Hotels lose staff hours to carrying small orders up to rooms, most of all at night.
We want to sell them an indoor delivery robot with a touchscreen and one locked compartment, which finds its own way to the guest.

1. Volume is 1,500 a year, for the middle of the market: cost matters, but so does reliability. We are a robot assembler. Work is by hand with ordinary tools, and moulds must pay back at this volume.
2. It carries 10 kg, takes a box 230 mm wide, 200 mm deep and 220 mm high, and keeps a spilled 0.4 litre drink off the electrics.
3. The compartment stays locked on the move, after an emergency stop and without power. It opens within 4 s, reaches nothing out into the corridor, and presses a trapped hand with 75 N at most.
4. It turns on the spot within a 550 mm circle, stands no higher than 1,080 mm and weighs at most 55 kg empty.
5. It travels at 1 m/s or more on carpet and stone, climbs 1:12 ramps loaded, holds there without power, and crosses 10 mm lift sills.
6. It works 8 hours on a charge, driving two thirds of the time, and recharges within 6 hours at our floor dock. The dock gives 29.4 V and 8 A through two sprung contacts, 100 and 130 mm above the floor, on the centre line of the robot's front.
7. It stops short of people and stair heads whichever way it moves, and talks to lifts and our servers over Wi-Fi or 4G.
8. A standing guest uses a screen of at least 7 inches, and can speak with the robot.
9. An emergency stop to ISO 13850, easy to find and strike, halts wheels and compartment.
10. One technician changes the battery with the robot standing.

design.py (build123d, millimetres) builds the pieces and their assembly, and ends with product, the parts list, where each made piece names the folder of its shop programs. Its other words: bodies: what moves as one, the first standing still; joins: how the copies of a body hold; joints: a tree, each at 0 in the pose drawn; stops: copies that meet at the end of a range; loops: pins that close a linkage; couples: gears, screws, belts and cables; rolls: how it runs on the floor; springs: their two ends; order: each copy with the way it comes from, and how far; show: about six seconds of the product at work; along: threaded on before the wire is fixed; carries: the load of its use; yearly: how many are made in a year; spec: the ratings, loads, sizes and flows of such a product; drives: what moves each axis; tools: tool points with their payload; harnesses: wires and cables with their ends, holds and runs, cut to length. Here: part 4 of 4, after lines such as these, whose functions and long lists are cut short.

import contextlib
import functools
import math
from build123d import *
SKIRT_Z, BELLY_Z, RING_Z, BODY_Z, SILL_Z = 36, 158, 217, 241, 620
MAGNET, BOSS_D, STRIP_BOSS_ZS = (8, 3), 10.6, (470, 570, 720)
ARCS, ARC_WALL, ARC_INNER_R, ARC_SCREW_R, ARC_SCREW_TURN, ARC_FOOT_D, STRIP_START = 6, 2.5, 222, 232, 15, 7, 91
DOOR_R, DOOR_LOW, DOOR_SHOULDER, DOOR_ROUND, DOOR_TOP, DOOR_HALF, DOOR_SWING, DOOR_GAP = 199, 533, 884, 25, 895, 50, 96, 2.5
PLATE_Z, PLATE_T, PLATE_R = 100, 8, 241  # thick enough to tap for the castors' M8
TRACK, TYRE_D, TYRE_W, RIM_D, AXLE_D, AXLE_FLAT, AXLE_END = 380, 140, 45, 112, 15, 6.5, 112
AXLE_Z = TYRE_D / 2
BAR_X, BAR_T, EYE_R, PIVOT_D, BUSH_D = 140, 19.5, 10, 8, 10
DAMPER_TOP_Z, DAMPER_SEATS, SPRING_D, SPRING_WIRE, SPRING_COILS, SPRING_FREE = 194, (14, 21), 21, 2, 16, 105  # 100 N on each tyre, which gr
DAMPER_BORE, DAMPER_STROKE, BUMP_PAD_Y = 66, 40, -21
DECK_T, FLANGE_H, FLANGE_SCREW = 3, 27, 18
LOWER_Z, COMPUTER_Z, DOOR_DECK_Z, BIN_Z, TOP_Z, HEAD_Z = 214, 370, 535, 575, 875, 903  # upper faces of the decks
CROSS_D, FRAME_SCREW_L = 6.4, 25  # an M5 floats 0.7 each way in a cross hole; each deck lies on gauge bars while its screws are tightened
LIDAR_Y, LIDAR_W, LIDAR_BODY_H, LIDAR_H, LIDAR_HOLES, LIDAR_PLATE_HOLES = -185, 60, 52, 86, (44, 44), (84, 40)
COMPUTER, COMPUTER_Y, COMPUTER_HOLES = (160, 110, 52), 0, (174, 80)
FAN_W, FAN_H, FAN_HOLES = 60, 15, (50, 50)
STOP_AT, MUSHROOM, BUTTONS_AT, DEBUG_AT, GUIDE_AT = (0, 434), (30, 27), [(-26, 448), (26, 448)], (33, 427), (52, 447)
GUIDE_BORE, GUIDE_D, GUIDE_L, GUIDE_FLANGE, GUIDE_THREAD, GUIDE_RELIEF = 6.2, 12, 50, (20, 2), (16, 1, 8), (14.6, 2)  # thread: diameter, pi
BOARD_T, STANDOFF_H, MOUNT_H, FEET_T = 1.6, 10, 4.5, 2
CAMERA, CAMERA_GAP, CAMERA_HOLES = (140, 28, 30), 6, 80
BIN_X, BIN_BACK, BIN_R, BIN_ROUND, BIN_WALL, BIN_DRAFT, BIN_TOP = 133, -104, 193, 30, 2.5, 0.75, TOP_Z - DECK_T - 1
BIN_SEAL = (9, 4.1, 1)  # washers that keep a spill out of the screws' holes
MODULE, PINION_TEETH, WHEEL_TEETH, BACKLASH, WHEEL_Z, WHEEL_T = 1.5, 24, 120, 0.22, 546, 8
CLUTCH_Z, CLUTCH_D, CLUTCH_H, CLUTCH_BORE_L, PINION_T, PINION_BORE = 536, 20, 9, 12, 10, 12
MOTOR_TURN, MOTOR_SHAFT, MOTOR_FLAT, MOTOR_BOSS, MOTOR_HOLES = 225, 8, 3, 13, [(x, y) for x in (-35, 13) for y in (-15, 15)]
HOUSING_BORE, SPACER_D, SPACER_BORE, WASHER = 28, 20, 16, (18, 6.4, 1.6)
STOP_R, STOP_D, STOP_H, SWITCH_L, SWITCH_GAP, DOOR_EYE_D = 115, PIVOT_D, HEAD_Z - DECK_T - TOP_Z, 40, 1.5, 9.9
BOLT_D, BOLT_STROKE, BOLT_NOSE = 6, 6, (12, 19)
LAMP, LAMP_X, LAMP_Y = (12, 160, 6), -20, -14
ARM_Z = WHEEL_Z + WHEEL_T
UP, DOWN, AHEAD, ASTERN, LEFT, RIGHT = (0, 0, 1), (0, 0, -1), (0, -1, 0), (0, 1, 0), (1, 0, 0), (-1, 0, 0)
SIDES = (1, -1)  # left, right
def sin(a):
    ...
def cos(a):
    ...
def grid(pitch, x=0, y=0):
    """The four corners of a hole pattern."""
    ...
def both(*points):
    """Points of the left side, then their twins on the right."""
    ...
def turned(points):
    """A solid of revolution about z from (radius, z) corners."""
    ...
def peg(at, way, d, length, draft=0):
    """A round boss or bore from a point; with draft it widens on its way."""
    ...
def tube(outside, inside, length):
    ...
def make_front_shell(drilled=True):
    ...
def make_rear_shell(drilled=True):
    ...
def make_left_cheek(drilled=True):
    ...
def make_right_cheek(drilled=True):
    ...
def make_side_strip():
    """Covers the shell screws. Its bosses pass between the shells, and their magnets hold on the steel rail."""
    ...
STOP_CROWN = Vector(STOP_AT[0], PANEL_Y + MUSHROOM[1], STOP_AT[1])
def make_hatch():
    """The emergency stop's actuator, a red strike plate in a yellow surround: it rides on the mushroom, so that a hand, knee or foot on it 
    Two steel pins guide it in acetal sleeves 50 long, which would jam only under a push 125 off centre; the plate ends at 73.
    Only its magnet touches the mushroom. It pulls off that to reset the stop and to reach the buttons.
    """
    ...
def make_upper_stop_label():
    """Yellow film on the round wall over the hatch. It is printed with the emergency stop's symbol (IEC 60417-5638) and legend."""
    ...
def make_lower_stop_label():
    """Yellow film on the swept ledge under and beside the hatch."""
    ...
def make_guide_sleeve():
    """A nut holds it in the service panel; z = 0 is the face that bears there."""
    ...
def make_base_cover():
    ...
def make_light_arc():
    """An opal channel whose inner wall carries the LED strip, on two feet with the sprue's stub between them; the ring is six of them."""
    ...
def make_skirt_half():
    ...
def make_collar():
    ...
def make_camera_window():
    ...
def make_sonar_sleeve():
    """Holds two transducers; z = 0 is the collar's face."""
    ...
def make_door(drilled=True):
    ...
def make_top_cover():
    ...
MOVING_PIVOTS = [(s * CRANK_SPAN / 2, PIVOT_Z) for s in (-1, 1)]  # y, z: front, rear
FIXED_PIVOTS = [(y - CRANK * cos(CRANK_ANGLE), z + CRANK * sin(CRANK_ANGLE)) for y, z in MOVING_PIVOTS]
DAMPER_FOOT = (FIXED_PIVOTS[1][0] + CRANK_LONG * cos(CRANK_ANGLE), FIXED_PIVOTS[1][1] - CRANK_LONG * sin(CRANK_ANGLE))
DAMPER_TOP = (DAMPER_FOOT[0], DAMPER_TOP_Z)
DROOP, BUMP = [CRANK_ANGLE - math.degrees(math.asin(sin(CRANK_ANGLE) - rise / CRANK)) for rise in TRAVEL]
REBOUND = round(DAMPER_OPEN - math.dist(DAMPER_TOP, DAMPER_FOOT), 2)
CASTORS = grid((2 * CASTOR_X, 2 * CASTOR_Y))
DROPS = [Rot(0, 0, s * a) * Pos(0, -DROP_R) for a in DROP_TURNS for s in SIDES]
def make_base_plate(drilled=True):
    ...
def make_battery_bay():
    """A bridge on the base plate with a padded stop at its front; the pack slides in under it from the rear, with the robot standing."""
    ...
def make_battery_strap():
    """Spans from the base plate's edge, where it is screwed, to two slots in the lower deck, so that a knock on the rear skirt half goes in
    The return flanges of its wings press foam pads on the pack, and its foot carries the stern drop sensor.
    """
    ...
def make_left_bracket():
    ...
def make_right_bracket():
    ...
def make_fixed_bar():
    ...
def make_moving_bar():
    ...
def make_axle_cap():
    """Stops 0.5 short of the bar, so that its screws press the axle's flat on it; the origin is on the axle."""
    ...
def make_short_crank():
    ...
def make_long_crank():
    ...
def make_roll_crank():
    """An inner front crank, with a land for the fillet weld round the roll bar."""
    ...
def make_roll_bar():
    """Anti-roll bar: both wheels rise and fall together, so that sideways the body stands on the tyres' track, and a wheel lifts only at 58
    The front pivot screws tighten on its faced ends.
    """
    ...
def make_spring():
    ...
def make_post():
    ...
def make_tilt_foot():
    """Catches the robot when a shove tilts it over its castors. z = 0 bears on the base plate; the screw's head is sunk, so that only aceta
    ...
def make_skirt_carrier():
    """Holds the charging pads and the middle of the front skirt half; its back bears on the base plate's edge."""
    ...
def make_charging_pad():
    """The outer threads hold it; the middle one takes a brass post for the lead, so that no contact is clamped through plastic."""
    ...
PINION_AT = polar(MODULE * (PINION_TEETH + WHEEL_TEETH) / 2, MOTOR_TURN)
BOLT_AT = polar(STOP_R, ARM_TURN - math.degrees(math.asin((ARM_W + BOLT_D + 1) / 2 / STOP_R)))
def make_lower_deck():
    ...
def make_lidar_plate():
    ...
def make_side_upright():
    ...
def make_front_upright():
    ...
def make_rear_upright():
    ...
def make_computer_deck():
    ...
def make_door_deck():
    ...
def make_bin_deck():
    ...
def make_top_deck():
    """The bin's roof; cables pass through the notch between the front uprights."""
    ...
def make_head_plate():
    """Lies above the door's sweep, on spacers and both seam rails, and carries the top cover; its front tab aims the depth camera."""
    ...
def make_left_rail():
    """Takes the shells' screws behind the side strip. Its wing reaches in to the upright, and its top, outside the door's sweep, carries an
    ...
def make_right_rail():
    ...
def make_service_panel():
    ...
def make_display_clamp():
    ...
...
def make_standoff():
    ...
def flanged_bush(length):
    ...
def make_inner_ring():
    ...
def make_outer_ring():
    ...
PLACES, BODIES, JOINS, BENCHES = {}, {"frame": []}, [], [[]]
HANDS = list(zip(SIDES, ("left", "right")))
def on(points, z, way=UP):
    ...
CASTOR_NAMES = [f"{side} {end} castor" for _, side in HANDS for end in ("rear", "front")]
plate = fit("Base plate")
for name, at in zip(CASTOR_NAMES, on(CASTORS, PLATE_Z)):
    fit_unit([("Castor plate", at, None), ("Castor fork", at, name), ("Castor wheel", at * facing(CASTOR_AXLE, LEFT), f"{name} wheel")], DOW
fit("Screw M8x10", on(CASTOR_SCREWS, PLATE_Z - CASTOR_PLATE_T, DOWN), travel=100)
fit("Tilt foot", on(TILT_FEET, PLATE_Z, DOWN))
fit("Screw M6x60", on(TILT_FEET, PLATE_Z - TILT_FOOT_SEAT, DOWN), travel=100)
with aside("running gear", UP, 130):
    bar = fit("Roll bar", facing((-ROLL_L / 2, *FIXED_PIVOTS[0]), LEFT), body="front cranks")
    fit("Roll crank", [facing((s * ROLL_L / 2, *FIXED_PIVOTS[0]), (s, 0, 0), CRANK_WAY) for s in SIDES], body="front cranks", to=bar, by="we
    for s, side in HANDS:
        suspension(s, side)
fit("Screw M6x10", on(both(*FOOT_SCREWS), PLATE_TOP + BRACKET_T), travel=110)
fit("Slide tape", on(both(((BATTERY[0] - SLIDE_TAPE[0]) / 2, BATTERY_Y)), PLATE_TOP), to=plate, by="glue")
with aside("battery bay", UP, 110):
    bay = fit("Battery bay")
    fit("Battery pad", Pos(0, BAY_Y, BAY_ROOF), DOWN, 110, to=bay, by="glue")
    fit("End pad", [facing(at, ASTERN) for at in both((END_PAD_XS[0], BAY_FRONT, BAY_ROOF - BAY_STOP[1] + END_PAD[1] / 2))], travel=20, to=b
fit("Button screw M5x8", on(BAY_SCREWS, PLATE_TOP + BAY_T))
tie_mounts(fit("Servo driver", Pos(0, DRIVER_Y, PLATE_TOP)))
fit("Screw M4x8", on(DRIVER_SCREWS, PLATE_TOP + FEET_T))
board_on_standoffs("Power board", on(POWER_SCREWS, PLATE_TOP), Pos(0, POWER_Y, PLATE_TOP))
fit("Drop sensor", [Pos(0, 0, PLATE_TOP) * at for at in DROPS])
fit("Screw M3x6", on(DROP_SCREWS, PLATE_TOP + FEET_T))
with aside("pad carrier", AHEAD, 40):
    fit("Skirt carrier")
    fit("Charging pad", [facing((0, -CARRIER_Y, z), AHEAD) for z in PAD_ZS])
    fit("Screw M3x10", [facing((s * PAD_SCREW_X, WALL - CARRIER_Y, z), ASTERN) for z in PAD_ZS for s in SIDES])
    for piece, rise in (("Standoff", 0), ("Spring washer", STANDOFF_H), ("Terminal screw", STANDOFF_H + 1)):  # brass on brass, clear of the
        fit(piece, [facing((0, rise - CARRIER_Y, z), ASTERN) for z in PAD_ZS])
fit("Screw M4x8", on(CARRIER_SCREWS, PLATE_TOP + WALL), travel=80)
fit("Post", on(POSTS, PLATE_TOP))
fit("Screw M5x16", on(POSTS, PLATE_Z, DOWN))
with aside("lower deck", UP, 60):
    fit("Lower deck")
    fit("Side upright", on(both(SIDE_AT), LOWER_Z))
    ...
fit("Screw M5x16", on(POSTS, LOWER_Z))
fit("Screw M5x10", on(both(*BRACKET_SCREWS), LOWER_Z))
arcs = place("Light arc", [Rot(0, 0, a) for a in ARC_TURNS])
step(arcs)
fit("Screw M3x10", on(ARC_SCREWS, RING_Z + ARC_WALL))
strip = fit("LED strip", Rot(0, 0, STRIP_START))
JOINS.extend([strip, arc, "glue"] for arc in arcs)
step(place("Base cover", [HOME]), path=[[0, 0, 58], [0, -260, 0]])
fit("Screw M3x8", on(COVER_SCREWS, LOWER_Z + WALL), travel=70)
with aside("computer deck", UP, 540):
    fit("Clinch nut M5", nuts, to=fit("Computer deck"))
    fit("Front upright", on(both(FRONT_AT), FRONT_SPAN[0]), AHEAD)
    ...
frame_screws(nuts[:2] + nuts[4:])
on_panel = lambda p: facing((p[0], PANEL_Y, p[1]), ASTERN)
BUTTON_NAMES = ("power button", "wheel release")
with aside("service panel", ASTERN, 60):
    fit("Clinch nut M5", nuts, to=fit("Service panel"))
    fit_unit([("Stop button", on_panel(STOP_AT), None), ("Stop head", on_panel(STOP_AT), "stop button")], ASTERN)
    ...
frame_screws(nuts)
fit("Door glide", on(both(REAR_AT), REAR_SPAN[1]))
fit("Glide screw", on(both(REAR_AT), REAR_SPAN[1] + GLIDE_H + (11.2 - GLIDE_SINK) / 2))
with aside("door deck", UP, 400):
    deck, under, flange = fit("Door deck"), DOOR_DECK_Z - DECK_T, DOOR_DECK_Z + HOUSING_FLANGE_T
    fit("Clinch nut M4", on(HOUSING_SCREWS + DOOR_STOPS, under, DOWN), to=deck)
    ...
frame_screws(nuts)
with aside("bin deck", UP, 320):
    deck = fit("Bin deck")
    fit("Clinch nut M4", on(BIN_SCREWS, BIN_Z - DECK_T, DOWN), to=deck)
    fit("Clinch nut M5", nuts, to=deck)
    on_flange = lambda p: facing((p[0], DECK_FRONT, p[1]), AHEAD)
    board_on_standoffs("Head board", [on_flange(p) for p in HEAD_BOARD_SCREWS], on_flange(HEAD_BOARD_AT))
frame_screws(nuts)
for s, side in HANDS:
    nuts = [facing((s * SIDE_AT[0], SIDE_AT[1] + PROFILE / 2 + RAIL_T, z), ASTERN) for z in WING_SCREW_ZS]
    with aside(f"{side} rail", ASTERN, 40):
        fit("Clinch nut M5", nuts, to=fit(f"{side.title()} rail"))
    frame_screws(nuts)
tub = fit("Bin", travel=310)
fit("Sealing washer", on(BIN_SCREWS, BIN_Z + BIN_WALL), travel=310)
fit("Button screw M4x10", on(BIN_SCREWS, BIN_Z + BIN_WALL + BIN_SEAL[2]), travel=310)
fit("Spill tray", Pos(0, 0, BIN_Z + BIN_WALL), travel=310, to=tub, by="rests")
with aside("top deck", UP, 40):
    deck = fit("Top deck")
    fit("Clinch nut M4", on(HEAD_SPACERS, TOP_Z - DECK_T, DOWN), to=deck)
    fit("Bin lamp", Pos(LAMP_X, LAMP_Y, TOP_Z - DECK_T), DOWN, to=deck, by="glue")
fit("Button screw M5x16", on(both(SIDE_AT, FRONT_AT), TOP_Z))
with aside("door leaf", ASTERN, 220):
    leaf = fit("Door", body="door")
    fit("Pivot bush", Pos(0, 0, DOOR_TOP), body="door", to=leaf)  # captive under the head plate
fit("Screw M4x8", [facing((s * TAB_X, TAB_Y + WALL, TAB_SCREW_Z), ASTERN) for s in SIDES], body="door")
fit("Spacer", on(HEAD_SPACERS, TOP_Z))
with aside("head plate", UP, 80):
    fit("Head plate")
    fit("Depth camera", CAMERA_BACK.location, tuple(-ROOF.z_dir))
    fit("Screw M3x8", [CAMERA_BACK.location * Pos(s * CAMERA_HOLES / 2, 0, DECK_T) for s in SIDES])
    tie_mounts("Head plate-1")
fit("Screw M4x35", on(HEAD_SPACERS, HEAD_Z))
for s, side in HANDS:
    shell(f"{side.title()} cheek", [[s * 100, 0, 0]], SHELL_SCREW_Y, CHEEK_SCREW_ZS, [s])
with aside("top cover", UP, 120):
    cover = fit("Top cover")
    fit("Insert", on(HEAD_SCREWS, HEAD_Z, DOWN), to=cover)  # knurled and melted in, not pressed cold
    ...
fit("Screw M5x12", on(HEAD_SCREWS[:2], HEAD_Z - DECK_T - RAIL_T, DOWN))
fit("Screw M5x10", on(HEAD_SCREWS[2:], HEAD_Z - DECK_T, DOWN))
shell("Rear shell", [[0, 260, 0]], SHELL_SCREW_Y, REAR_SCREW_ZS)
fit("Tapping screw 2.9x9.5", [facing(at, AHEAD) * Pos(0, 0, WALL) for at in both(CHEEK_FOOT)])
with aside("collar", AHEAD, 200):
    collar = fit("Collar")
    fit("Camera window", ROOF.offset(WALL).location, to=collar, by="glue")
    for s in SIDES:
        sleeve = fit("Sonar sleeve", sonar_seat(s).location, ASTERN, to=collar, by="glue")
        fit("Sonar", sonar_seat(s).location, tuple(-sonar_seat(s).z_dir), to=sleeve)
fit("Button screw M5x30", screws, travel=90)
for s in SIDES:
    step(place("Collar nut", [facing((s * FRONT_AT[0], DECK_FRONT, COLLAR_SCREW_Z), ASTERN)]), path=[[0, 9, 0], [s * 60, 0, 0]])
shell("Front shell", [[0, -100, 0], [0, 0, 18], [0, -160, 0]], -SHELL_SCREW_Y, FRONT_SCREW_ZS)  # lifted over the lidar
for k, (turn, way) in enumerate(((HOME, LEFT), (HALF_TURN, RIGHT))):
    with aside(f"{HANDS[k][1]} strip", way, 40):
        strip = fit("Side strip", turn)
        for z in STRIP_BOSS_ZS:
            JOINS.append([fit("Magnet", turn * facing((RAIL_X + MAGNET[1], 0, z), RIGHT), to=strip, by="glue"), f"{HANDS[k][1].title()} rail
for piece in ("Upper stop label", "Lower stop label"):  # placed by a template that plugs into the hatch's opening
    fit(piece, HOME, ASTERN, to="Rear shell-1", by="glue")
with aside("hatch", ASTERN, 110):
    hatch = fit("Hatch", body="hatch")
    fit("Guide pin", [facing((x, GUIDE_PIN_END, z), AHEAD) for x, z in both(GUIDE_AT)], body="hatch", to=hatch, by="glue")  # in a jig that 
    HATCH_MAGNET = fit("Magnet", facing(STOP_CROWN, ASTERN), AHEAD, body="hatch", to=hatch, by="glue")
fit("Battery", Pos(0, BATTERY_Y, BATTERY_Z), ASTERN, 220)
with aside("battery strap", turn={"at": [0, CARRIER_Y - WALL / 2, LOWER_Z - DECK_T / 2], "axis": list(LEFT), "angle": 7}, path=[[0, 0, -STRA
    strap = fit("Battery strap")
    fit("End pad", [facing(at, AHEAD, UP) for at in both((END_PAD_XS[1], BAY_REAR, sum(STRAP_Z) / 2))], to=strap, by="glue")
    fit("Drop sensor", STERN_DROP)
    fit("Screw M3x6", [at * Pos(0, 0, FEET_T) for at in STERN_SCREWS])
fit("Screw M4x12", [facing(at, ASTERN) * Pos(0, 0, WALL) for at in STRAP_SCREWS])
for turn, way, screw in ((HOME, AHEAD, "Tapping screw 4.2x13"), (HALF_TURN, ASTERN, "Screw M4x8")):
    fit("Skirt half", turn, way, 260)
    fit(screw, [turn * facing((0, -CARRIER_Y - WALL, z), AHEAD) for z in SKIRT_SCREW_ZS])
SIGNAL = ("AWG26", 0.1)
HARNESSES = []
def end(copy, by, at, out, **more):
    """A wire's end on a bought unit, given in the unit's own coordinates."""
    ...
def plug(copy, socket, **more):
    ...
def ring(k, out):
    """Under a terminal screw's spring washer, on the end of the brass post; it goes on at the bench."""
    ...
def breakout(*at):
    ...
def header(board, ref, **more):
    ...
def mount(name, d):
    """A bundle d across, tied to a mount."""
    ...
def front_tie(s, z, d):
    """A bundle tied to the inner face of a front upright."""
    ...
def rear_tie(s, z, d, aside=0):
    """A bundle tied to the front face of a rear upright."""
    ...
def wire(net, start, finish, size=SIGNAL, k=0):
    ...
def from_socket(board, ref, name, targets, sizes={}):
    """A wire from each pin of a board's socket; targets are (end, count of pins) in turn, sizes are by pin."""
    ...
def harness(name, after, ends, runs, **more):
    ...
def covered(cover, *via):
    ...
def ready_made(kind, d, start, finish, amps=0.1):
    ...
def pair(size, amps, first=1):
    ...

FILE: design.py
# Rails:
#   BAT      battery, 25.2 V, 16 A, fuse 20 A                    battery lead
#   DRIVE    BAT through relay K1, after precharge by K2, 12.5 A drive supply, to the servo driver
#   DOOR24   DRIVE through a 2 A fuse, 0.8 A                     power link, to the door's bridge and bolt
#   PAD      dock, 29.4 V, 8 A, blocking diodes and fuse 10 A    charge lead
#   VLOGIC   BAT through a 5 A fuse, 3.1 A                       the three converters, BRAKE and PANEL
#   BRAKE    VLOGIC through a 1 A fuse and relay K3, 0.5 A       motor leads, to the spring brakes
#   PANEL    VLOGIC through a 1 A fuse, 0.5 A                    power button and wheel release
#   +12V_PC  converter on the power board, 2 A                   computer
#   +12V     converter on the power board, 1.7 A                 lidar, router, fan, screen, door switches, relay coils
#   +5V      converter on the control board, 2 A                 controller, amplifier, light ring, lamp, sonars, drop sensors, door encoder
# Drives and inputs:
#   hub motors and their encoders: servo driver, motor leads; the driver takes CAN and its enable by the base signals
#   spring brakes: lifted by K3; motor leads
#   wheel release: hold-to-run; it lifts the brakes from the battery only while a finger is on it, also when the robot is off or stopped; panel harness
#     for a long push the controller lifts them through K3, at walking pace, and the stop sets them again
#   door motor, its encoder, the bolt and both door switches: bridge, transistor and inputs on the control board, door harness
#   stop button: one contact feeds the coils of K1, K2 and K3, so it cuts wheels and door and sets the brakes, and the bolt stays thrown; the other breaks the driver's enable; panel harness
#   power button: starts the converters, as the dock does; the controller holds them on, and lets go once the computers have shut down, at a second press or at 21 V
#   battery: reports current, charge and cell temperature over CAN, rear signals
#   drop sensors: control board, base and rear signals. Sonars: head board and head trunk. Fan: computer supply
#   lidar, router and screen: Ethernet to the computer. Depth camera: USB to the computer. Microphones: USB to the screen
harness("Battery lead", "Post-4", {"pack": plug("Battery-1", "out", after="@battery strap"), "board": header("Power", "J1")},
        [["pack", 115, [-112, 150, 160], [-104, 100, 165], "a", 110, [-92, 35, 172], [-68, 10, 176], "board"]],
        holds={"a": mount("battery lead", 9.2)},
        wires=from_socket("Power", "J1", "board", [("pack", 2)], pair("AWG12 silicone", 16)))

harness("Drive supply", "Post-4", {"board": header("Power", "J2", keyed="socket contacts, where the battery's are pins"), "driver": plug("Servo driver-1", "supply")},
        [["board", 110, [-15, -94, 184], "driver"]],
        wires=from_socket("Power", "J2", "board", [("driver", 2)], pair("AWG12 silicone", 12.5)))

harness("Charge lead", "Post-4", {"board": header("Power", "J3"), "lower": ring(1, (sin(30), 0, cos(30))), "upper": ring(2, UP)},
        [["board", 149, [24, -6, 162], [23, -60, 152], "a", 62, "b"],
         ["b", 80, [22, -208, 141], [16, -219, 127], "lower"],
         ["b", 75, [18, -200, 154], [6, -212, 162], "upper"]],
        holds={"a": mount("driver rear", 5.8), "b": mount("driver front", 5.8)},
        wires=from_socket("Power", "J3", "board", [("lower", 1), ("upper", 1)], pair("AWG16 silicone", 8)))

for k, (s, side) in enumerate(HANDS, 1):
    harness(f"{side.title()} motor lead", "Post-4",
            {"motor": end(f"Hub stator-{k}", "lead", (AXLE_FLAT, 0, AXLE_END + 7 - TRACK / 2), LEFT), "brake": header("Power", f"J{5 + k}", keyed="either socket serves"),
             **{name: plug("Servo driver-1", f"{name} {k}", keyed="reaches only its own side") for name in ("phases", "encoder")}},
            [covered("sleeve", "motor", 200, [s * 118, 8, 128], [s * 106, 10, 166], [s * 90, -14, 178], [s * 95, -44, 165], "a"),  # the loop that follows the suspension
             ["a", 110, [s * 86, -115, 168], [s * 58, -136, 170], "phases"],
             covered("twisted", "a", 140, [s * 92, -135, 162], [s * 58, -166, 162], "encoder"),
             ["a", 95, [s * 90, -98, 158], [s * 74, -80, 156], "brake"]],
            holds={"a": mount(f"{side} web", 6.8)},
            wires=[wire(f"{net}{k}", f"motor.{n}", f"phases.{n}", ("AWG18 silicone", 6.5), n) for n, net in enumerate("UVW", 1)]
            + [wire(f"{net}{k}", f"motor.{n + 3}", f"encoder.{n}", ("AWG26 flex", 0.1), n) for n, net in enumerate("ENC_PLUS ENC_GND WHEEL_A WHEEL_B HALL_U HALL_V HALL_W".split(), 1)]
            + [wire(net, f"brake.{n}", f"motor.{n + 10}", ("AWG26 flex", 0.25)) for n, net in enumerate(("BRAKE", "GND"), 1)])

harness("Power link", "@lower deck", {"power": header("Power", "J4", after="Post-4"), "control": header("Control", "J1", fitted_in_place=True)},
        [covered("braid", "power", 185, [60, 14, 168], [82, 17, 196], [86, 18, 214], [86, 18, 245], [74, 30, 264], "control")],
        wires=from_socket("Power", "J4", "power", [("control", 6)], {k: ("AWG18", amps) for k, amps in enumerate((0.8, 2.5, 2, 1.7, 2.5, 1), 1)}))

harness("Signal link", "@lower deck", {"power": header("Power", "J5", after="Post-4"), "control": header("Control", "J2")},
        [covered("braid", "power", 150, [58, 2, 168], [86, 6, 196], [95, 14, 214], [99, 30, 226], "a", 105, [96, 78, 240], [76, 80, 258], "control")],
        holds={"a": mount("signal link", 4.3)},
        wires=from_socket("Power", "J5", "power", [("control", 10)], {1: ("AWG26", 0.15), 5: ("AWG26", 0.5)}))

DROP_PLUGS = {f"drop{k}": plug(f"Drop sensor-{k}", "out", keyed="by its length") for k in range(1, len(DROPS) + 1)}
FRONT_DROPS, REAR_DROPS = list(DROP_PLUGS)[:4], list(DROP_PLUGS)[4:]
harness("Base signals", "@lower deck", {"board": header("Control", "J3"), "driver": plug("Servo driver-1", "can"), **{name: DROP_PLUGS[name] for name in FRONT_DROPS}},
        [covered("braid", "board", 135, [-55, 18, 258], [-95, -8, 232], "a", 62, "b", 115, [-108, -142, 226], [-108, -152, 210], [-92, -152, 198], "c"),
         covered("twisted", "c", 110, [-18, -170, 185], "driver"),
         ["c", 125, [-40, -168, 188], [-58, -206, 155], "drop2"],
         ["c", 110, [-42, -160, 194], [-66, -180, 196], "e", 115, [-148, -165, 175], "drop4"],
         ["c", 127, "d"],
         ["d", 125, [82, -170, 188], [64, -206, 155], "drop1"],
         ["d", 145, [135, -156, 180], "drop3"]],
        holds={key: mount(name, 5.4) for key, name in zip("abcde", ("deck right rear", "deck right front", "under front right", "under front left", "corner sensor"))},
        wires=from_socket("Control", "J3", "board", [("driver", 4), *[(name, 3) for name in FRONT_DROPS]]))

harness("Rear signals", "@lower deck",
        {"board": header("Control", "J10"), "pack": plug("Battery-1", "can", after="@battery strap"), "stern": plug(f"Drop sensor-{len(DROPS) + 1}", "out", keyed="by its length", after="@battery strap"),
         **{name: DROP_PLUGS[name] for name in REAR_DROPS}},
        [covered("braid", "board", 75, [0, 106, 254], [0, 118, 238], "a", 60, [0, 170, 226], "y"),
         ["y", 125, [20, 190, 198], "l"], ["l", 110, [148, 165, 175], "drop5"], covered("twisted", "l", 100, [128, 175, 180], [104, 164, 160], "pack"),
         ["y", 125, [-20, 190, 198], "r", 110, [-148, 165, 175], "drop6"],
         covered("sleeve", "y", 78, [-12, 196, 197], [-38, 204, 201], "s", 170, [0, 215, 188], [0, 215, 104], [0, 203, 92], [0, 191, 86], "stern")],
        holds={"a": mount("rear signals", 3.8), "y": breakout(0, 186, 213), "l": mount("under rear left", 3), "r": mount("under rear right", 3), "s": mount("stern sensor", 3.6)},
        wires=from_socket("Control", "J10", "board", [("pack", 3), *[(name, 3) for name in REAR_DROPS], ("stern", 3)]))

harness("Lidar supply", "@lower deck", {"board": header("Control", "J4"), "lidar": plug("Lidar-1", "supply", keyed="A-coded")},
        [covered("sleeve", "board", 110, [-14, 10, 254], [-14, -20, 228], "a", 63, "lidar")],
        holds={"a": mount("lidar supply", 3.4)},
        wires=[wire("+12V", "board.1", "lidar.1", ("AWG24", 0.35)), wire("GND", "board.2", "lidar.3", ("AWG24", 0.35))])

harness("Light ring lead", "LED strip-1", {"board": header("Control", "J5"), "strip": end("LED strip-1", "lead", (ARC_INNER_R + 1, 4, RING_Z + 18), UP)},
        [["board", 100, [50, 108, 250], [38, 135, 226], "a", 100, [22, 198, 232], [2, 216, 250], "strip"]],
        holds={"a": mount("light ring", 2.8)},
        wires=from_socket("Control", "J5", "board", [("strip", 2)], pair("AWG24", 0.6)))

harness("Lidar data", "@computer deck", {"lidar": plug("Lidar-1", "lan", keyed="D-coded", after="@lower deck"), "computer": plug("Computer-1", "lidar")},
        [["lidar", 63, "a", 295, [22, -15, 230], [40, 20, 285], [56, 75, 315], [58, 104, 365], "computer"]],
        holds={"a": {**mount("lidar data", 4), "after": "@lower deck"}},
        cables=[ready_made("Cat6", 4, "lidar", "computer")])

harness("Router patch", "@computer deck", {"router": plug("Router-1", "lan"), "computer": plug("Computer-1", "router", keyed="by its length")},
        [["router", 40, "computer"]],
        cables=[ready_made("Cat6", 4, "router", "computer")])

harness("Computer supply", "@computer deck",
        {"board": header("Control", "J6"), "computer": plug("Computer-1", "supply"), "can": plug("Computer-1", "can"),
         "router": plug("Router-1", "supply", keyed="by its length"), "fan": end("Fan frame-1", "lead", (-FAN_W / 2, 18, 4), RIGHT)},
        [covered("braid", "board", 95, "t", 105, [-52, 99, 368], "y"),
         ["y", 55, [-57, 84, 408], "computer"],
         covered("twisted", "y", 65, [-42, 82, 410], "can"),
         ["y", 130, [-80, 92, 405], [-108, 62, 380], "a", 90, "router"],
         ["y", 130, [-54, 70, 430], [-52, 28, 430], "fan"]],
        holds={"t": rear_tie(-1, 305, 5.2, -4), "y": breakout(-52, 99, 388), "a": mount("router", 2.8)},
        wires=from_socket("Control", "J6", "board", [("computer", 2), ("can", 2), ("router", 2), ("fan", 2)], pair("AWG22", 2) | pair("AWG24", 0.3, 5) | pair("AWG24", 0.13, 7)))

harness("Panel", "@service panel",
        {"board": header("Control", "J7"), **{f"stop{k}": end("Stop button-1", "solder", (0, 4 * s, -34), DOWN, pitch=8) for k, s in enumerate(SIDES, 1)},
         **{name: end(button, "solder", (0, 0, -23), DOWN, pitch=5) for name, button in (("power", "Power button-1"), ("release", "Push button-1"))}},
        [covered("braid", "board", 100, "t", 105, [51, 108, 368], "y"),
         ["y", 85, [16, 102, 422], "stop1"],
         ["y", 95, [16, 100, 436], "stop2"],
         ["y", 85, [34, 116, 442], "release"],
         ["y", 135, [12, 100, 444], [-22, 114, 449], "power"]],
        holds={"t": rear_tie(1, 305, 4.3), "y": breakout(49, 108, 392)},
        wires=from_socket("Control", "J7", "board", [("stop1", 2), ("stop2", 2), ("power", 2), ("release", 2)], pair("AWG24", 0.15) | pair("AWG26", 0.5, 7)))

harness("Debug lead", "@service panel", {"socket": end("Debug socket-1", "lead", (0, 0, -18), DOWN), "computer": plug("Computer-1", "debug")},
        [["socket", 75, "computer"]],
        cables=[ready_made("USB cable", 3.5, "socket", "computer", 0.5)])

harness("Door", "@door deck",
        {"board": header("Control", "J8"), "motor": plug("Door motor-1", "out"), "bolt": end("Bolt solenoid-1", "lead", (0, 0, -30), DOWN),
         **{name: end(f"Door switch-{k}", "lead", (0, 0, -SWITCH_L), DOWN) for k, name in enumerate(("shut", "open"), 1)}},
        [covered("braid", "board", 125, [-62, 100, 268], "t", 120, [-59, 109, 368], "u", 85, [-77, 133, 436], "a"),
         ["a", 130, [-76, 118, 502], [-76, 65, 515], "motor"],
         ["a", 95, [-66, 120, 496], [-60, 88, 494], "shut"],
         ["a", 75, [-58, 128, 494], [-42, 116, 486], "bolt"],
         ["a", 105, [-52, 128, 512], "b", 80, "c", 102, [76, 68, 508], [92, 40, 494], "open"]],
        holds={"t": rear_tie(-1, 322, 5, 4), "u": rear_tie(-1, 397, 5, -4), "a": rear_tie(-1, 476, 5), "b": mount("switch lead right", 2), "c": mount("switch lead left", 2)},
        wires=from_socket("Control", "J8", "board", [("motor", 6), ("shut", 3), ("open", 3), ("bolt", 2)], dict.fromkeys((1, 6), ("AWG24", 0.7))))

harness("Head trunk", "@bin deck", {"control": header("Control", "J9"), "head": header("Head", "J1")},
        [covered("braid", "control", 150, [-57, 44, 335], "a", 82, "b", 130, [-59, -98, 344], [-62, -122, 332], "c", 87, "d", 87, "e", 100, [-56, -150, 592], [-42, -168, 604], "head")],
        holds={"a": mount("trunk rear", 5.2), "b": mount("trunk front", 5.2), **{key: front_tie(-1, z, 5.2) for key, z in zip("cde", (385, 470, 555))}},
        wires=from_socket("Control", "J9", "control", [("head", 9)], pair("AWG22", 0.7) | pair("AWG22", 1.2, 3)))

harness("Lamp lead", "@top deck", {"board": header("Head", "J4"), "lamp": end("Bin lamp-1", "lead", (0, -LAMP[1] / 2, -3.5), AHEAD)},
        [["board", 150, [-21, -156, 664], [-20, -118, 715], "a", 120, [-20, -120, 850], "lamp"]],
        holds={"a": {"by": "tape", "on": "Bin-1", "at": [LAMP_X, BIN_BACK - 4, 770], "along": list(UP)}},
        wires=from_socket("Head", "J4", "board", [("lamp", 2)], pair("AWG24", 0.3)))

harness("Microphone lead", "Microphone array-1", {"array": plug("Microphone array-1", "out"), "screen": plug("Touch panel-1", "mic")},
        [covered("twisted", "array", 90, [0, -15, 920], [0, -45, 918], "screen")],
        wires=[wire(net, f"screen.{k}", f"array.{k}", SIGNAL, k) for k, net in enumerate(("MIC_5V", "MIC_DM", "MIC_DP", "GND"), 1)])

harness("Head data", "@top cover",
        {"lan": plug("Computer-1", "screen"), "usb": plug("Computer-1", "camera"), "screen": plug("Touch panel-1", "lan"), "camera": end("Depth camera-1", "lead", (45, CAMERA[1] / 2, -14), ASTERN)},
        [["lan", 120, [48, -120, 408], "a"],
         ["usb", 115, [60, -120, 408], "a"],
         ["a", 95, "b", 125, "c", 115, "d"],
         ["d", 140, [44, -120, 866], "screen"],
         ["d", 120, [48, -138, 865], "camera"]],
        holds={key: front_tie(1, z, 8) for key, z in zip("abcd", (470, 560, 680, 790))},
        cables=[ready_made("Cat6", 4, "lan", "screen"), ready_made("USB cable", 4, "usb", "camera", 0.5)])

harness("Screen and speakers", "@top cover",
        {"feed": header("Head", "J2"), "amplifier": header("Head", "J3"), "screen": plug("Touch panel-1", "supply"),
         **{side: end(f"Speaker-{k}", "solder", (0, -20, -9.5), AHEAD, pitch=6, after="Microphone array-1") for k, (_, side) in enumerate(HANDS, 1)}},
        [["feed", 110, [-46, -162, 664], "a"],
         ["amplifier", 130, [-18, -168, 668], [-54, -145, 700], "a"],
         ["a", 107, "b", 120, [-44, -120, 875], "screen"],
         ["b", 130, [-36, -120, 876], [-28, -106, 908], "m", 91, "l", 80, [132, -98, 915], "left"],
         ["b", 150, [-38, -122, 872], [-36, -106, 912], [-58, -90, 912], "r", 80, [-132, -98, 915], "right"]],
        holds={"a": front_tie(-1, 735, 4.7), "b": front_tie(-1, 840, 4.7), "m": mount("speaker lead", 2.8), "l": mount("left speaker", 2.8), "r": mount("right speaker", 2.8)},
        wires=from_socket("Head", "J2", "feed", [("screen", 5)], pair("AWG22", 0.7))
        + from_socket("Head", "J3", "amplifier", [("left", 2), ("right", 2)], pair("AWG24", 0.6) | pair("AWG24", 0.6, 3)))

harness("Sonars", "@collar", {"board": header("Head", "J5"), **{side: plug(f"Sonar-{k}", "out", keyed="marked L and R") for k, (_, side) in enumerate(HANDS, 1)}},
        [covered("braid", "board", 90, [8, -162, 665], "y"), *[["y", 80, [s * 22, -164, 770], side] for s, side in HANDS]],
        holds={"y": breakout(0, -160, 725)},
        wires=from_socket("Head", "J5", "board", [("left", 4), ("right", 4)]))

if __name__ == "__main__":
    assembly = Compound(children=[
        PLACES["Front shell"][0] * make_front_shell(),  # Front shell-1
        PLACES["Rear shell"][0] * make_rear_shell(),  # Rear shell-1
        PLACES["Left cheek"][0] * make_left_cheek(),  # Left cheek-1
        PLACES["Right cheek"][0] * make_right_cheek(),  # Right cheek-1
        PLACES["Top cover"][0] * make_top_cover(),  # Top cover-1
        PLACES["Collar"][0] * make_collar(),  # Collar-1
        PLACES["Hatch"][0] * make_hatch(),  # Hatch-1
        PLACES["Upper stop label"][0] * make_upper_stop_label(),  # Upper stop label-1
        PLACES["Lower stop label"][0] * make_lower_stop_label(),  # Lower stop label-1
        *[at * piece for piece in [make_guide_sleeve()] for at in PLACES["Guide sleeve"]],  # Guide sleeve
        PLACES["Base cover"][0] * make_base_cover(),  # Base cover-1
        *[at * piece for piece in [make_skirt_half()] for at in PLACES["Skirt half"]],  # Skirt half
        PLACES["Door"][0] * make_door(),  # Door-1
        *[at * piece for piece in [make_side_strip()] for at in PLACES["Side strip"]],  # Side strip
        *[at * piece for piece in [make_light_arc()] for at in PLACES["Light arc"]],  # Light arc
        PLACES["Camera window"][0] * make_camera_window(),  # Camera window-1
        *[at * piece for piece in [make_sonar_sleeve()] for at in PLACES["Sonar sleeve"]],  # Sonar sleeve
        *[at * piece for piece in [make_charging_pad()] for at in PLACES["Charging pad"]],  # Charging pad
        PLACES["Skirt carrier"][0] * make_skirt_carrier(),  # Skirt carrier-1
        PLACES["Base plate"][0] * make_base_plate(),  # Base plate-1
        PLACES["Battery bay"][0] * make_battery_bay(),  # Battery bay-1
        PLACES["Battery strap"][0] * make_battery_strap(),  # Battery strap-1
        PLACES["Left bracket"][0] * make_left_bracket(),  # Left bracket-1
        PLACES["Right bracket"][0] * make_right_bracket(),  # Right bracket-1
        *[at * piece for piece in [make_fixed_bar()] for at in PLACES["Fixed bar"]],  # Fixed bar
        *[at * piece for piece in [make_moving_bar()] for at in PLACES["Moving bar"]],  # Moving bar
        *[at * piece for piece in [make_axle_cap()] for at in PLACES["Axle cap"]],  # Axle cap
        *[at * piece for piece in [make_short_crank()] for at in PLACES["Short crank"]],  # Short crank
        *[at * piece for piece in [make_long_crank()] for at in PLACES["Long crank"]],  # Long crank
        *[at * piece for piece in [make_roll_crank()] for at in PLACES["Roll crank"]],  # Roll crank
        PLACES["Roll bar"][0] * make_roll_bar(),  # Roll bar-1
        *[at * piece for piece in [make_spring()] for at in PLACES["Spring"]],  # Spring
        *[at * piece for piece in [make_post()] for at in PLACES["Post"]],  # Post
        *[at * piece for piece in [make_tilt_foot()] for at in PLACES["Tilt foot"]],  # Tilt foot
        PLACES["Lower deck"][0] * make_lower_deck(),  # Lower deck-1
        PLACES["Computer deck"][0] * make_computer_deck(),  # Computer deck-1
        PLACES["Door deck"][0] * make_door_deck(),  # Door deck-1
        PLACES["Bin deck"][0] * make_bin_deck(),  # Bin deck-1
        PLACES["Top deck"][0] * make_top_deck(),  # Top deck-1
        PLACES["Head plate"][0] * make_head_plate(),  # Head plate-1
        *[at * piece for piece in [make_side_upright()] for at in PLACES["Side upright"]],  # Side upright
        *[at * piece for piece in [make_front_upright()] for at in PLACES["Front upright"]],  # Front upright
        *[at * piece for piece in [make_rear_upright()] for at in PLACES["Rear upright"]],  # Rear upright
        PLACES["Left rail"][0] * make_left_rail(),  # Left rail-1
        PLACES["Right rail"][0] * make_right_rail(),  # Right rail-1
        PLACES["Lidar plate"][0] * make_lidar_plate(),  # Lidar plate-1
        PLACES["Service panel"][0] * make_service_panel(),  # Service panel-1
        *[at * piece for piece in [make_display_clamp()] for at in PLACES["Display clamp"]],  # Display clamp
        PLACES["Display gasket"][0] * make_display_gasket(),  # Display gasket-1
        PLACES["Power board"][0] * make_power_board(),  # Power board-1
        PLACES["Control board"][0] * make_control_board(),  # Control board-1
        PLACES["Head board"][0] * make_head_board(),  # Head board-1
        PLACES["Bin"][0] * make_bin(),  # Bin-1
        PLACES["Spill tray"][0] * make_spill_tray(),  # Spill tray-1
        PLACES["Door wheel"][0] * make_door_wheel(),  # Door wheel-1
        *[at * piece for piece in [make_door_glide()] for at in PLACES["Door glide"]],  # Door glide
        PLACES["Pinion"][0] * make_pinion(),  # Pinion-1
        PLACES["Clutch hub"][0] * make_clutch_hub(),  # Clutch hub-1
        PLACES["Bearing housing"][0] * make_bearing_housing(),  # Bearing housing-1
        PLACES["Spindle"][0] * make_spindle(),  # Spindle-1
        PLACES["Bearing spacer"][0] * make_bearing_spacer(),  # Bearing spacer-1
        PLACES["Door carrier"][0] * make_door_carrier(),  # Door carrier-1
        *[at * piece for piece in [make_hub_stator()] for at in PLACES["Hub stator"]],  # Hub stator
        *[at * piece for piece in [make_hub_rotor()] for at in PLACES["Hub rotor"]],  # Hub rotor
        *[at * piece for piece in [make_tyre()] for at in PLACES["Tyre"]],  # Tyre
        *[at * piece for piece in [make_damper_body()] for at in PLACES["Damper body"]],  # Damper body
        *[at * piece for piece in [make_damper_rod()] for at in PLACES["Damper rod"]],  # Damper rod
        *[at * piece for piece in [make_damper_eye()] for at in PLACES["Damper eye"]],  # Damper eye
        *[at * piece for piece in [make_castor_plate()] for at in PLACES["Castor plate"]],  # Castor plate
        *[at * piece for piece in [make_castor_fork()] for at in PLACES["Castor fork"]],  # Castor fork
        *[at * piece for piece in [make_castor_wheel()] for at in PLACES["Castor wheel"]],  # Castor wheel
        PLACES["Battery"][0] * make_battery(),  # Battery-1
        PLACES["Servo driver"][0] * make_servo_driver(),  # Servo driver-1
        *[at * piece for piece in [make_drop_sensor()] for at in PLACES["Drop sensor"]],  # Drop sensor
        PLACES["Computer"][0] * make_computer(),  # Computer-1
        PLACES["Router"][0] * make_router(),  # Router-1
        PLACES["Fan frame"][0] * make_fan_frame(),  # Fan frame-1
        PLACES["Fan rotor"][0] * make_fan_rotor(),  # Fan rotor-1
        PLACES["Lidar"][0] * make_lidar(),  # Lidar-1
        PLACES["Lidar hood"][0] * make_lidar_hood(),  # Lidar hood-1
        PLACES["Depth camera"][0] * make_depth_camera(),  # Depth camera-1
        *[at * piece for piece in [make_sonar()] for at in PLACES["Sonar"]],  # Sonar
        PLACES["Touch panel"][0] * make_touch_panel(),  # Touch panel-1
        PLACES["Touch glass"][0] * make_touch_glass(),  # Touch glass-1
        PLACES["Microphone array"][0] * make_microphone_array(),  # Microphone array-1
        *[at * piece for piece in [make_speaker()] for at in PLACES["Speaker"]],  # Speaker
        *[at * piece for piece in [make_speaker_foam()] for at in PLACES["Speaker foam"]],  # Speaker foam
        PLACES["LED strip"][0] * make_led_strip(),  # LED strip-1
        PLACES["Bin lamp"][0] * make_bin_lamp(),  # Bin lamp-1
        PLACES["Door motor"][0] * make_door_motor(),  # Door motor-1
        PLACES["Motor shaft"][0] * make_motor_shaft(),  # Motor shaft-1
        *[at * piece for piece in [make_door_switch()] for at in PLACES["Door switch"]],  # Door switch
        PLACES["Bolt solenoid"][0] * make_bolt_solenoid(),  # Bolt solenoid-1
        PLACES["Bolt pin"][0] * make_bolt_pin(),  # Bolt pin-1
        PLACES["Battery pad"][0] * make_battery_pad(),  # Battery pad-1
        *[at * piece for piece in [make_end_pad()] for at in PLACES["End pad"]],  # End pad
        *[at * piece for piece in [make_slide_tape()] for at in PLACES["Slide tape"]],  # Slide tape
        PLACES["Stop button"][0] * make_stop_button(),  # Stop button-1
        PLACES["Stop head"][0] * make_stop_head(),  # Stop head-1
        PLACES["Power button"][0] * make_push_button(),  # Power button-1
        PLACES["Power button cap"][0] * make_button_cap(),  # Power button cap-1
        PLACES["Push button"][0] * make_push_button(),  # Push button-1
        PLACES["Button cap"][0] * make_button_cap(),  # Button cap-1
        PLACES["Debug socket"][0] * make_debug_socket(),  # Debug socket-1
        *[at * piece for piece in [make_tie_mount()] for at in PLACES["Tie mount"]],  # Tie mount
        *[at * piece for piece in [make_grommet()] for at in PLACES["Grommet"]],  # Grommet
        PLACES["Set screw"][0] * make_set_screw(),  # Set screw-1
        *[at * piece for piece in [make_guide_pin()] for at in PLACES["Guide pin"]],  # Guide pin
        *[at * piece for piece in [make_shoulder_screw()] for at in PLACES["Shoulder screw"]],  # Shoulder screw
        *[at * piece for piece in [make_standoff()] for at in PLACES["Standoff"]],  # Standoff
        *[at * piece for piece in [make_inner_ring()] for at in PLACES["Inner ring"]],  # Inner ring
        *[at * piece for piece in [make_outer_ring()] for at in PLACES["Outer ring"]],  # Outer ring
        *[at * piece for piece in [flanged_bush(7.5)] for at in PLACES["Pivot bush"]],  # Pivot bush
        *[at * piece for piece in [sunk_screw(5, 30)] for at in PLACES["Glide screw"]],  # Glide screw
        *[at * piece for piece in [turned([(0, -3), (5, -3), (6, 0), (0, 0)])] for at in PLACES["Bump pad"]],  # Bump pad
        *[at * piece for piece in [peg((0, 0, 0), UP, *MAGNET)] for at in PLACES["Magnet"]],  # Magnet
        *[at * piece for piece in [make_insert()] for at in PLACES["Insert"]],  # Insert
        *[at * piece for piece in [tube(*WASHER)] for at in PLACES["End washer"]],  # End washer
        PLACES["Disc spring"][0] * make_disc_spring(),  # Disc spring-1
        *[at * piece for piece in [tube(5.6, 3.1, 1)] for at in PLACES["Spring washer"]],  # Spring washer
        *[at * piece for piece in [tube(*BIN_SEAL)] for at in PLACES["Sealing washer"]],  # Sealing washer
        *[at * piece for piece in [cap_screw(3, 6)] for at in PLACES["Terminal screw"]],  # Terminal screw
        *[at * piece for piece in [tube(PIVOT_D, 4.3, HEAD_Z - DECK_T - TOP_Z)] for at in PLACES["Spacer"]],  # Spacer
        *[at * piece for piece in [nut(6, 10, 6, 14)] for at in PLACES["Lock nut"]],  # Lock nut
        *[at * piece for piece in [nut(5, 8, 5, 11.8)] for at in PLACES["Collar nut"]],  # Collar nut
        *[at * piece for piece in [nut(8, 13, 4)] for at in PLACES["Switch nut"]],  # Switch nut
        *[at * piece for piece in [nut(12, 14, 2.5)] for at in PLACES["Panel nut M12"]],  # Panel nut M12
        *[at * piece for piece in [nut(16, 19, 3)] for at in PLACES["Panel nut M16"]],  # Panel nut M16
        *[at * piece for piece in [sunk_screw(3, 12)] for at in PLACES["Shell screw"]],  # Shell screw
        *[at * piece for piece in [button_screw(4, 8)] for at in PLACES["Button screw M4x8"]],  # Button screw M4x8
        *[at * piece for piece in [button_screw(4, 10)] for at in PLACES["Button screw M4x10"]],  # Button screw M4x10
        *[at * piece for piece in [button_screw(5, 8)] for at in PLACES["Button screw M5x8"]],  # Button screw M5x8
        *[at * piece for piece in [button_screw(5, 16)] for at in PLACES["Button screw M5x16"]],  # Button screw M5x16
        *[at * piece for piece in [button_screw(5, 30)] for at in PLACES["Button screw M5x30"]],  # Button screw M5x30
        *[at * piece for piece in [clinch_nut(4)] for at in PLACES["Clinch nut M4"]],  # Clinch nut M4
        *[at * piece for piece in [clinch_nut(5)] for at in PLACES["Clinch nut M5"]],  # Clinch nut M5
        *[at * piece for piece in [cap_screw(3, 6)] for at in PLACES["Screw M3x6"]],  # Screw M3x6
        *[at * piece for piece in [cap_screw(3, 8)] for at in PLACES["Screw M3x8"]],  # Screw M3x8
        *[at * piece for piece in [cap_screw(3, 10)] for at in PLACES["Screw M3x10"]],  # Screw M3x10
        *[at * piece for piece in [cap_screw(3, 20)] for at in PLACES["Screw M3x20"]],  # Screw M3x20
        *[at * piece for piece in [cap_screw(4, 8)] for at in PLACES["Screw M4x8"]],  # Screw M4x8
        *[at * piece for piece in [cap_screw(4, 12)] for at in PLACES["Screw M4x12"]],  # Screw M4x12
        *[at * piece for piece in [cap_screw(4, 16)] for at in PLACES["Screw M4x16"]],  # Screw M4x16
        *[at * piece for piece in [cap_screw(4, 35)] for at in PLACES["Screw M4x35"]],  # Screw M4x35
        *[at * piece for piece in [cap_screw(5, 10)] for at in PLACES["Screw M5x10"]],  # Screw M5x10
        *[at * piece for piece in [cap_screw(5, 12)] for at in PLACES["Screw M5x12"]],  # Screw M5x12
        *[at * piece for piece in [cap_screw(5, 16)] for at in PLACES["Screw M5x16"]],  # Screw M5x16
        *[at * piece for piece in [make_frame_screw()] for at in PLACES["Frame screw"]],  # Frame screw
        PLACES["Screw M6x8"][0] * cap_screw(6, 8),  # Screw M6x8-1
        *[at * piece for piece in [cap_screw(6, 10)] for at in PLACES["Screw M6x10"]],  # Screw M6x10
        PLACES["Screw M6x12"][0] * cap_screw(6, 12),  # Screw M6x12-1
        *[at * piece for piece in [cap_screw(6, 16)] for at in PLACES["Screw M6x16"]],  # Screw M6x16
        *[at * piece for piece in [cap_screw(6, 40)] for at in PLACES["Screw M6x40"]],  # Screw M6x40
        *[at * piece for piece in [cap_screw(6, 60)] for at in PLACES["Screw M6x60"]],  # Screw M6x60
        *[at * piece for piece in [cap_screw(8, 10)] for at in PLACES["Screw M8x10"]],  # Screw M8x10
        *[at * piece for piece in [tapping_screw(2.9, 9.5)] for at in PLACES["Tapping screw 2.9x9.5"]],  # Tapping screw 2.9x9.5
        *[at * piece for piece in [tapping_screw(4.2, 13)] for at in PLACES["Tapping screw 4.2x13"]],  # Tapping screw 4.2x13
    ])

# ================================ Product ================================

WHITE, BLACK, ZINC, ALU = "white plastic", "black plastic", "zinc steel", "aluminium"
MADE = {
    ("ABS", WHITE): ["Front shell", "Rear shell", "Left cheek", "Right cheek", "Top cover", "Collar", "Base cover", "Bin"],
    ("ABS", "red plastic"): ["Hatch"],  # the emergency stop is red on yellow, as in ISO 13850
    ("PET", "yellow plastic"): ["Upper stop label", "Lower stop label"],
    ("PC-ABS", WHITE): ["Skirt half"],
    ("PC", BLACK): ["Door"],
    ("ABS", BLACK): ["Side strip"],
    ("PC", "#2a7dff plastic"): ["Light arc"],
    ("acrylic", BLACK): ["Camera window"],
    ("TPU", WHITE): ["Sonar sleeve"],
    ("brass C360", "nickel"): ["Charging pad"],
    ("ABS V0", BLACK): ["Skirt carrier"],
    ("mild steel S235", ZINC): ["Base plate", "Left bracket", "Right bracket", "Short crank", "Long crank", "Roll crank", "Roll bar", "Lower deck", "Left rail", "Right rail", "Door carrier"],
    ("mild steel S235", "black paint"): ["Battery strap"],
    ("galvanised steel DX51D", ZINC): ["Battery bay", "Lidar plate", "Service panel", "Display clamp"],
    ("aluminium 6061-T6", ALU): ["Fixed bar", "Moving bar", "Axle cap", "Post", "Bearing housing", "Bearing spacer"],
    ("spring steel", "blackened steel"): ["Spring"],
    ("aluminium 5052-H32", ALU): ["Computer deck", "Door deck", "Bin deck", "Top deck", "Head plate"],
    ("aluminium 6063-T6", ALU): ["Side upright", "Front upright", "Rear upright"],
    ("foam", "black rubber"): ["Display gasket"],
    ("FR4", "green plastic"): ["Power board", "Control board", "Head board"],
    ("PP", "light grey plastic"): ["Spill tray"],
    ("acetal (POM)", WHITE): ["Door wheel", "Door glide", "Guide sleeve", "Tilt foot"],
    ("brass C360", "brass"): ["Pinion"],
    ("free-cutting steel 11SMnPb30", "blackened steel"): ["Spindle", "Clutch hub"],
}


def unit(name, parts):
    """One bought unit; each part is (finish, grams) and any threads."""
    return {piece: {"bought": name, "finish": finish, "grams": grams, **({"threads": threads} if threads else {})} for piece, (finish, grams, *threads) in parts.items()}


def holes(d, points, z0, z1):
    return [thread(d, (x, y, z0), (x, y, z1)) for x, y in points]


def axial(d, z0, z1, male=False, pitch=None):
    return thread(d, (0, 0, z0), (0, 0, z1), male, pitch)


STANDARDS = {"Screw": "ISO4762", "Button screw": "ISO7380", "Tapping screw": "TAPPING", "Clinch nut": "CLINCH"}
BOUGHT = {
    **unit("servo hub motor 5.5 inch 24 V 150 W with 1024-line encoder and 4 N m spring brake", {"Hub stator": ("steel", 1500), "Hub rotor": ("black paint", 1350), "Tyre": ("grey rubber", 300)}),
    **unit("oil damper 130 x 40 stroke with spring seats", {"Damper body": ("black paint", 45), "Damper rod": ("chrome", 11, axial(5, 17, 9, True))}),
    **unit("damper eye 8 mm M5 with spring seat", {"Damper eye": (ALU, 14, axial(5, 17, 7))}),
    **unit("swivel castor 75 polyurethane, offset 22, plate 77 x 67, 75 kg", {"Castor plate": (ZINC, 153), "Castor fork": (ZINC, 194), "Castor wheel": ("grey rubber", 87)}),
    **unit("lithium battery pack 25.2 V 30 Ah with protection board, thermistor and isolated CAN gauge", {"Battery": ("#2455a4 plastic", 4400)}),
    **unit("dual servo driver 24 V 2 x 15 A with CAN", {"Servo driver": ("black paint", 400)}),
    **unit("infrared drop sensor 5 V 0.1 W, NPN open collector", {"Drop sensor": (BLACK, 8)}),  # the controller's inputs pull it up to 3.3 V
    **unit("navigation computer 12 V 20 W with inertial unit and CAN", {"Computer": ("dark grey paint", 1100, *holes(3, grid(FAN_HOLES), COMPUTER[2], COMPUTER[2] - 7))}),
    **unit("4G and Wi-Fi router 12 V 3 W with aerials", {"Router": ("black paint", 160)}),
    **unit("fan 60x15 12 V 1.5 W", {"Fan frame": (BLACK, 24), "Fan rotor": (BLACK, 17)}),
    **unit("time-of-flight lidar 270 degrees 25 m 12 V 4 W", {"Lidar": ("#1f5fb0 paint", 190, *holes(3, grid(LIDAR_HOLES), 0, 7)), "Lidar hood": (BLACK, 60)}),
    **unit("depth camera USB 5 V 2.5 W with lead", {"Depth camera": (BLACK, 150, *holes(3, both((CAMERA_HOLES / 2, 0)), 0, -7))}),
    **unit("ultrasonic range sensor 5 V 0.1 W", {"Sonar": (BLACK, 9)}),

    **unit("8.4 inch touch screen computer 12 V 8 W", {"Touch panel": ("black paint", 520), "Touch glass": ("#a9c8ff plastic", 36)}),
    **unit("seven-microphone array USB 5 V 0.5 W", {"Microphone array": ("green plastic", 22)}),
    **unit("speaker 40 mm 4 ohm 3 W", {"Speaker": ("blackened steel", 44)}),
    **unit("blue LED strip 5 V 3 W, self-adhesive, with lead", {"LED strip": ("#2a7dff plastic", 30)}),
    **unit("LED lamp bar 5 V 1.5 W, self-adhesive, with lead", {"Bin lamp": (WHITE, 16)}),
    **unit("worm gear motor 24 V 0.55 A 30 rpm 1.8 N m with encoder", {"Door motor": (ZINC, 370, *holes(4, MOTOR_HOLES, 0, -6)), "Motor shaft": ("steel", 45)}),
    **unit("inductive proximity sensor M8x1, 3 mm range, 12 V NPN with lead", {"Door switch": ("nickel", 12, axial(8, 4 - SWITCH_L, 0, True, 1))}),
    **unit("fail-secure solenoid bolt 24 V 2.4 W, thrown by its spring, drawn in by power, 6 mm stroke, M12 nose, with lead", {"Bolt solenoid": (ZINC, 62, axial(12, 0, BOLT_NOSE[1], True, 0.75)), "Bolt pin": ("steel", 13)}),
    **unit("emergency stop switch 16 mm, latching, steel mushroom, 2 NC 3 A", {"Stop button": ("yellow plastic", 14, axial(16, 0, -9.5, True, 1)), "Stop head": ("red paint", 18)}),
    **unit("momentary push button switch 12 mm 2 A", {"Power button": ("steel", 7, axial(12, 0, -12, True, 0.75)), "Power button cap": ("steel", 1)}),
    **unit("momentary hold-to-run push button switch 12 mm 2 A", {"Push button": ("steel", 7, axial(12, 0, -12, True, 0.75)), "Button cap": ("steel", 1)}),
    **unit("USB-C panel socket M12 with lead", {"Debug socket": (BLACK, 5, axial(12, 0, -12, True, 0.75))}),
    **unit("panel nut M16x1", {"Panel nut M16": ("nickel", 2.5, axial(16, 0, 3, pitch=1))}),
    **unit("panel nut M12x0.75", {"Panel nut M12": ("nickel", 1.2, axial(12, 0, 2.5, pitch=0.75))}),
    **unit("shoulder screw 8x30 M6 ISO 7379", {"Shoulder screw": ("blackened steel", 19, axial(6, -2.6, -11, True))}),
    **unit("flanged button screw M5x25 ISO 7380-2", {"Frame screw": (ZINC, 4.6, axial(5, -1.6, -FRAME_SCREW_L, True))}),
    **unit("serrated flange nut M6 DIN 6923", {"Lock nut": (ZINC, 3.4, axial(6, 0, 6))}),
    **unit("serrated flange nut M5 DIN 6923", {"Collar nut": (ZINC, 2.1, axial(5, 0, 5))}),
    **unit("Belleville spring 25 x 12.2 x 0.9, squeezed from 1.6 to 1.1, 830 N", {"Disc spring": ("blackened steel", 2.64)}),
    **unit("spring lock washer M3, DIN 7980, square section, 3.1 x 5.6 x 1", {"Spring washer": (ZINC, 0.1)}),
    **unit("male-female standoff M3x10+6", {"Standoff": ("brass", 2.2, axial(3, -0.75, -6, True), axial(3, STANDOFF_H, 4))}),
    **unit("large washer M6 ISO 7093", {"End washer": (ZINC, 2.8)}),
    **unit("stainless spacer sleeve 8 x 4.3 x 25", {"Spacer": ("steel", 7)}),
    "Pivot bush": {"bought": "flanged bush 8x10x7.5", "material": "acetal (POM)", "finish": "dark grey plastic", "grams": 0.45},
    "Tie mount": {"bought": "self-adhesive cable tie mount 19 x 19", "material": "PA6", "finish": WHITE, "grams": 0.8},
    "Grommet": {"bought": "rubber grommet 30x24x3", "material": "rubber", "finish": "black rubber", "grams": 3.5},
    "Sealing washer": {"bought": "EPDM sealing washer M4, 9 x 4.1 x 1", "material": "rubber", "finish": "black rubber", "grams": 0.1},
    "Speaker foam": {"bought": "self-adhesive open-cell foam ring 38 x 33 x 18", "material": "foam", "finish": "black rubber", "grams": 0.3},
    "Battery pad": {"bought": "self-adhesive foam strip 30 x 90 x 5", "material": "foam", "finish": "black rubber", "grams": 2},
    "End pad": {"bought": "self-adhesive EPDM foam pad 22 x 36 x 6", "material": "foam", "finish": "black rubber", "grams": 0.7},
    "Slide tape": {"bought": "self-adhesive polycarbonate insulating strip 50 x 150 x 1", "material": "PC", "finish": BLACK, "grams": 9},
    "Bump pad": {"bought": "FOOT 12x3"},
    "Insert": {"bought": "INSERT M5x8"},
    "Magnet": {"bought": "MAGNET 8x3"},
    "Inner ring": {"bought": "BEARING 6002"},
    "Outer ring": {"bought": "BEARING 6002"},
    "Set screw": {"bought": "ISO4026 M4x6"},
    "Guide pin": {"bought": "ISO2338 6x80"},
    "Switch nut": {"bought": "ISO4035 M8x1"},
    "Glide screw": {"bought": "ISO10642 M5x30"},
    "Terminal screw": {"bought": "ISO4762 M3x6"},
    "Shell screw": {"bought": "ISO10642 M3x12"},
    **{piece: {"bought": f"{STANDARDS[kind]} {size}"} for piece in PLACES for kind, _, size in [piece.rpartition(" ")] if kind in STANDARDS},
}


def joint(name, on, at, axis, kind="hinge", moves=None, **more):
    return {"name": name, "type": kind, "on": on, "moves": moves or name, "at": list(at), "axis": list(axis), **more}


# The springs hold the wheels against the floor; droop is reached only where the floor dips
JOINTS = [joint("suspension", "frame", (0, *FIXED_PIVOTS[0]), LEFT, moves="front cranks", range=[round(DROOP, 2), round(BUMP, 2)], holds_by="load")]
LOOPS, SPRINGS, STOPS, DRIVES = [], [], [], []
for k, (s, side) in enumerate(HANDS, 1):
    x = s * BAR_X
    JOINTS += [
        joint(f"{side} rear crank", "frame", (x, *FIXED_PIVOTS[1]), LEFT),
        joint(f"{side} bar", "front cranks", (x, *MOVING_PIVOTS[0]), LEFT),
        joint(f"{side} wheel", f"{side} bar", (s * TRACK / 2, 0, AXLE_Z), LEFT),
        joint(f"{side} damper", "frame", (x, *DAMPER_TOP), LEFT),
        joint(f"{side} rod", f"{side} damper", (x, *DAMPER_FOOT), UP, "slide", range=[-REBOUND, round(DAMPER_STROKE - REBOUND, 2)]),
    ]
    LOOPS += [{"between": [f"{side} {link}", f"{side} rear crank"], "at": [x, *at], "axis": list(LEFT)} for link, at in (("bar", MOVING_PIVOTS[1]), ("rod", DAMPER_FOOT))]
    SPRINGS.append({"copy": f"Spring-{k}", "from": [f"{side} rod", [x, DAMPER_FOOT[0], DAMPER_FOOT[1] + DAMPER_SEATS[0]]], "to": [f"{side} damper", [x, DAMPER_TOP[0], DAMPER_TOP_Z - DAMPER_SEATS[1]]]})
    STOPS += [{"joint": "suspension", "at": round(DROOP, 2), "between": [f"Damper rod-{k}", f"Damper body-{k}"]},
              {"joint": "suspension", "at": round(BUMP, 2), "between": [f"Moving bar-{k}", f"Bump pad-{k}"]}]
    DRIVES.append({"joint": f"{side} wheel", "by": [f"Hub stator-{k}", f"Hub rotor-{k}"], "rated": 5, "peak": 10, "speed": 984, "brake": True})  # the brakes hold 114 N: 60 kg on 11 degrees
for name, at in zip(CASTOR_NAMES, on(CASTORS, PLATE_Z)):
    JOINTS += [joint(name, "frame", at.position, UP), joint(f"{name} wheel", name, at.position + CASTOR_AXLE, LEFT)]
JOINTS += [
    joint("door", "frame", (0, 0, WHEEL_Z), UP, range=[-DOOR_SWING, 0], after={"door bolt": -BOLT_STROKE}),
    joint("door bolt", "frame", (*BOLT_AT, ARM_Z), UP, "slide", range=[-BOLT_STROKE, 0]),
    joint("pinion", "frame", (*PINION_AT, CLUTCH_Z), UP),
    joint("fan", "frame", FAN.position, UP),
    joint("stop button", "frame", on_panel(STOP_AT).position, AHEAD, "slide", range=[0, 4]),
    joint("hatch", "stop button", STOP_CROWN, ASTERN, "slide", range=[0, 60], loose=True, holds_by=[HATCH_MAGNET, "Stop head-1"]),
    *[joint(name, "frame", on_panel(at).position, AHEAD, "slide", range=[0, 1.5]) for name, at in zip(BUTTON_NAMES, BUTTONS_AT)],
]
STOPS += [{"joint": "door", "at": angle, "between": ["Door carrier-1", f"Spacer-{k}"]} for k, angle in ((1, 0), (2, -DOOR_SWING))]
DRIVES.append({"joint": "door", "by": ["Door motor-1", "Motor shaft-1"], "rated": 8, "peak": 10, "speed": 30})  # at the door, after 5 to 1; the peak is the bridge's current limit
DRIVES.append({"joint": "door bolt", "by": ["Bolt solenoid-1", "Bolt pin-1"], "rated": 1, "peak": 2, "speed": 60})

PIECES = {piece: {"folder": piece.lower().replace(" ", "_"), "material": material, "finish": finish} for (material, finish), pieces in MADE.items() for piece in pieces}
PIECES["Guide sleeve"]["threads"] = [axial(GUIDE_THREAD[0], -GUIDE_RELIEF[1], -GUIDE_THREAD[2], True, GUIDE_THREAD[1])]

# The robot draws 53 W standing and 96 W driving on carpet, so 82 W when it drives two thirds of the time. Nine tenths of the pack's 756 Wh then last 8.3 h.
product = {
    "name": "Hotel delivery robot",
    "yearly": 1500,
    "pieces": {**PIECES, **BOUGHT},
    "bodies": BODIES,
    "joins": JOINS,
    "joints": JOINTS,
    "loops": LOOPS,
    "stops": STOPS,
    "springs": SPRINGS,
    "couples": [{"follows": "pinion", "drive": "door", "ratio": -WHEEL_TEETH / PINION_TEETH, "between": ["Pinion-1", "Door wheel-1"]}],
    "drives": DRIVES,
    "tools": [{"on": "Spill tray-1", "at": [0, 40, BIN_Z + 9], "payload_kg": 10}],
    "carries": [{"on": ["Spill tray-1"], "newtons": 100}],
    "rolls": {"along": list(AHEAD), "wheels": [[f"{side} wheel", f"Tyre-{k}"] for k, (_, side) in enumerate(HANDS, 1)] + [[f"{name} wheel", f"Castor wheel-{k}"] for k, name in enumerate(CASTOR_NAMES, 1)]},
    "harnesses": HARNESSES,
    "order": BENCHES[0],
    "show": [
        {"light": True, "seconds": 0.3},
        {"move": {"roll": 600}, "seconds": 1.6},
        {"move": {"suspension": 8}, "seconds": 0.3},
        {"move": {"suspension": 0}, "seconds": 0.3},
        {"move": {"door bolt": -BOLT_STROKE}, "seconds": 0.1},
        {"move": {"door": -DOOR_SWING}, "seconds": 2},
        {"move": {"fan": 1440}, "seconds": 0.6, "steady": True},
        {"move": {"door": 0}, "seconds": 2},
        {"move": {"door bolt": 0}, "seconds": 0.1},
    ],
    "spec": {"size": [500, 500, 975], "grams": 50000, "volts": 25.2, "watts": 82, "run_hours": 8},
}
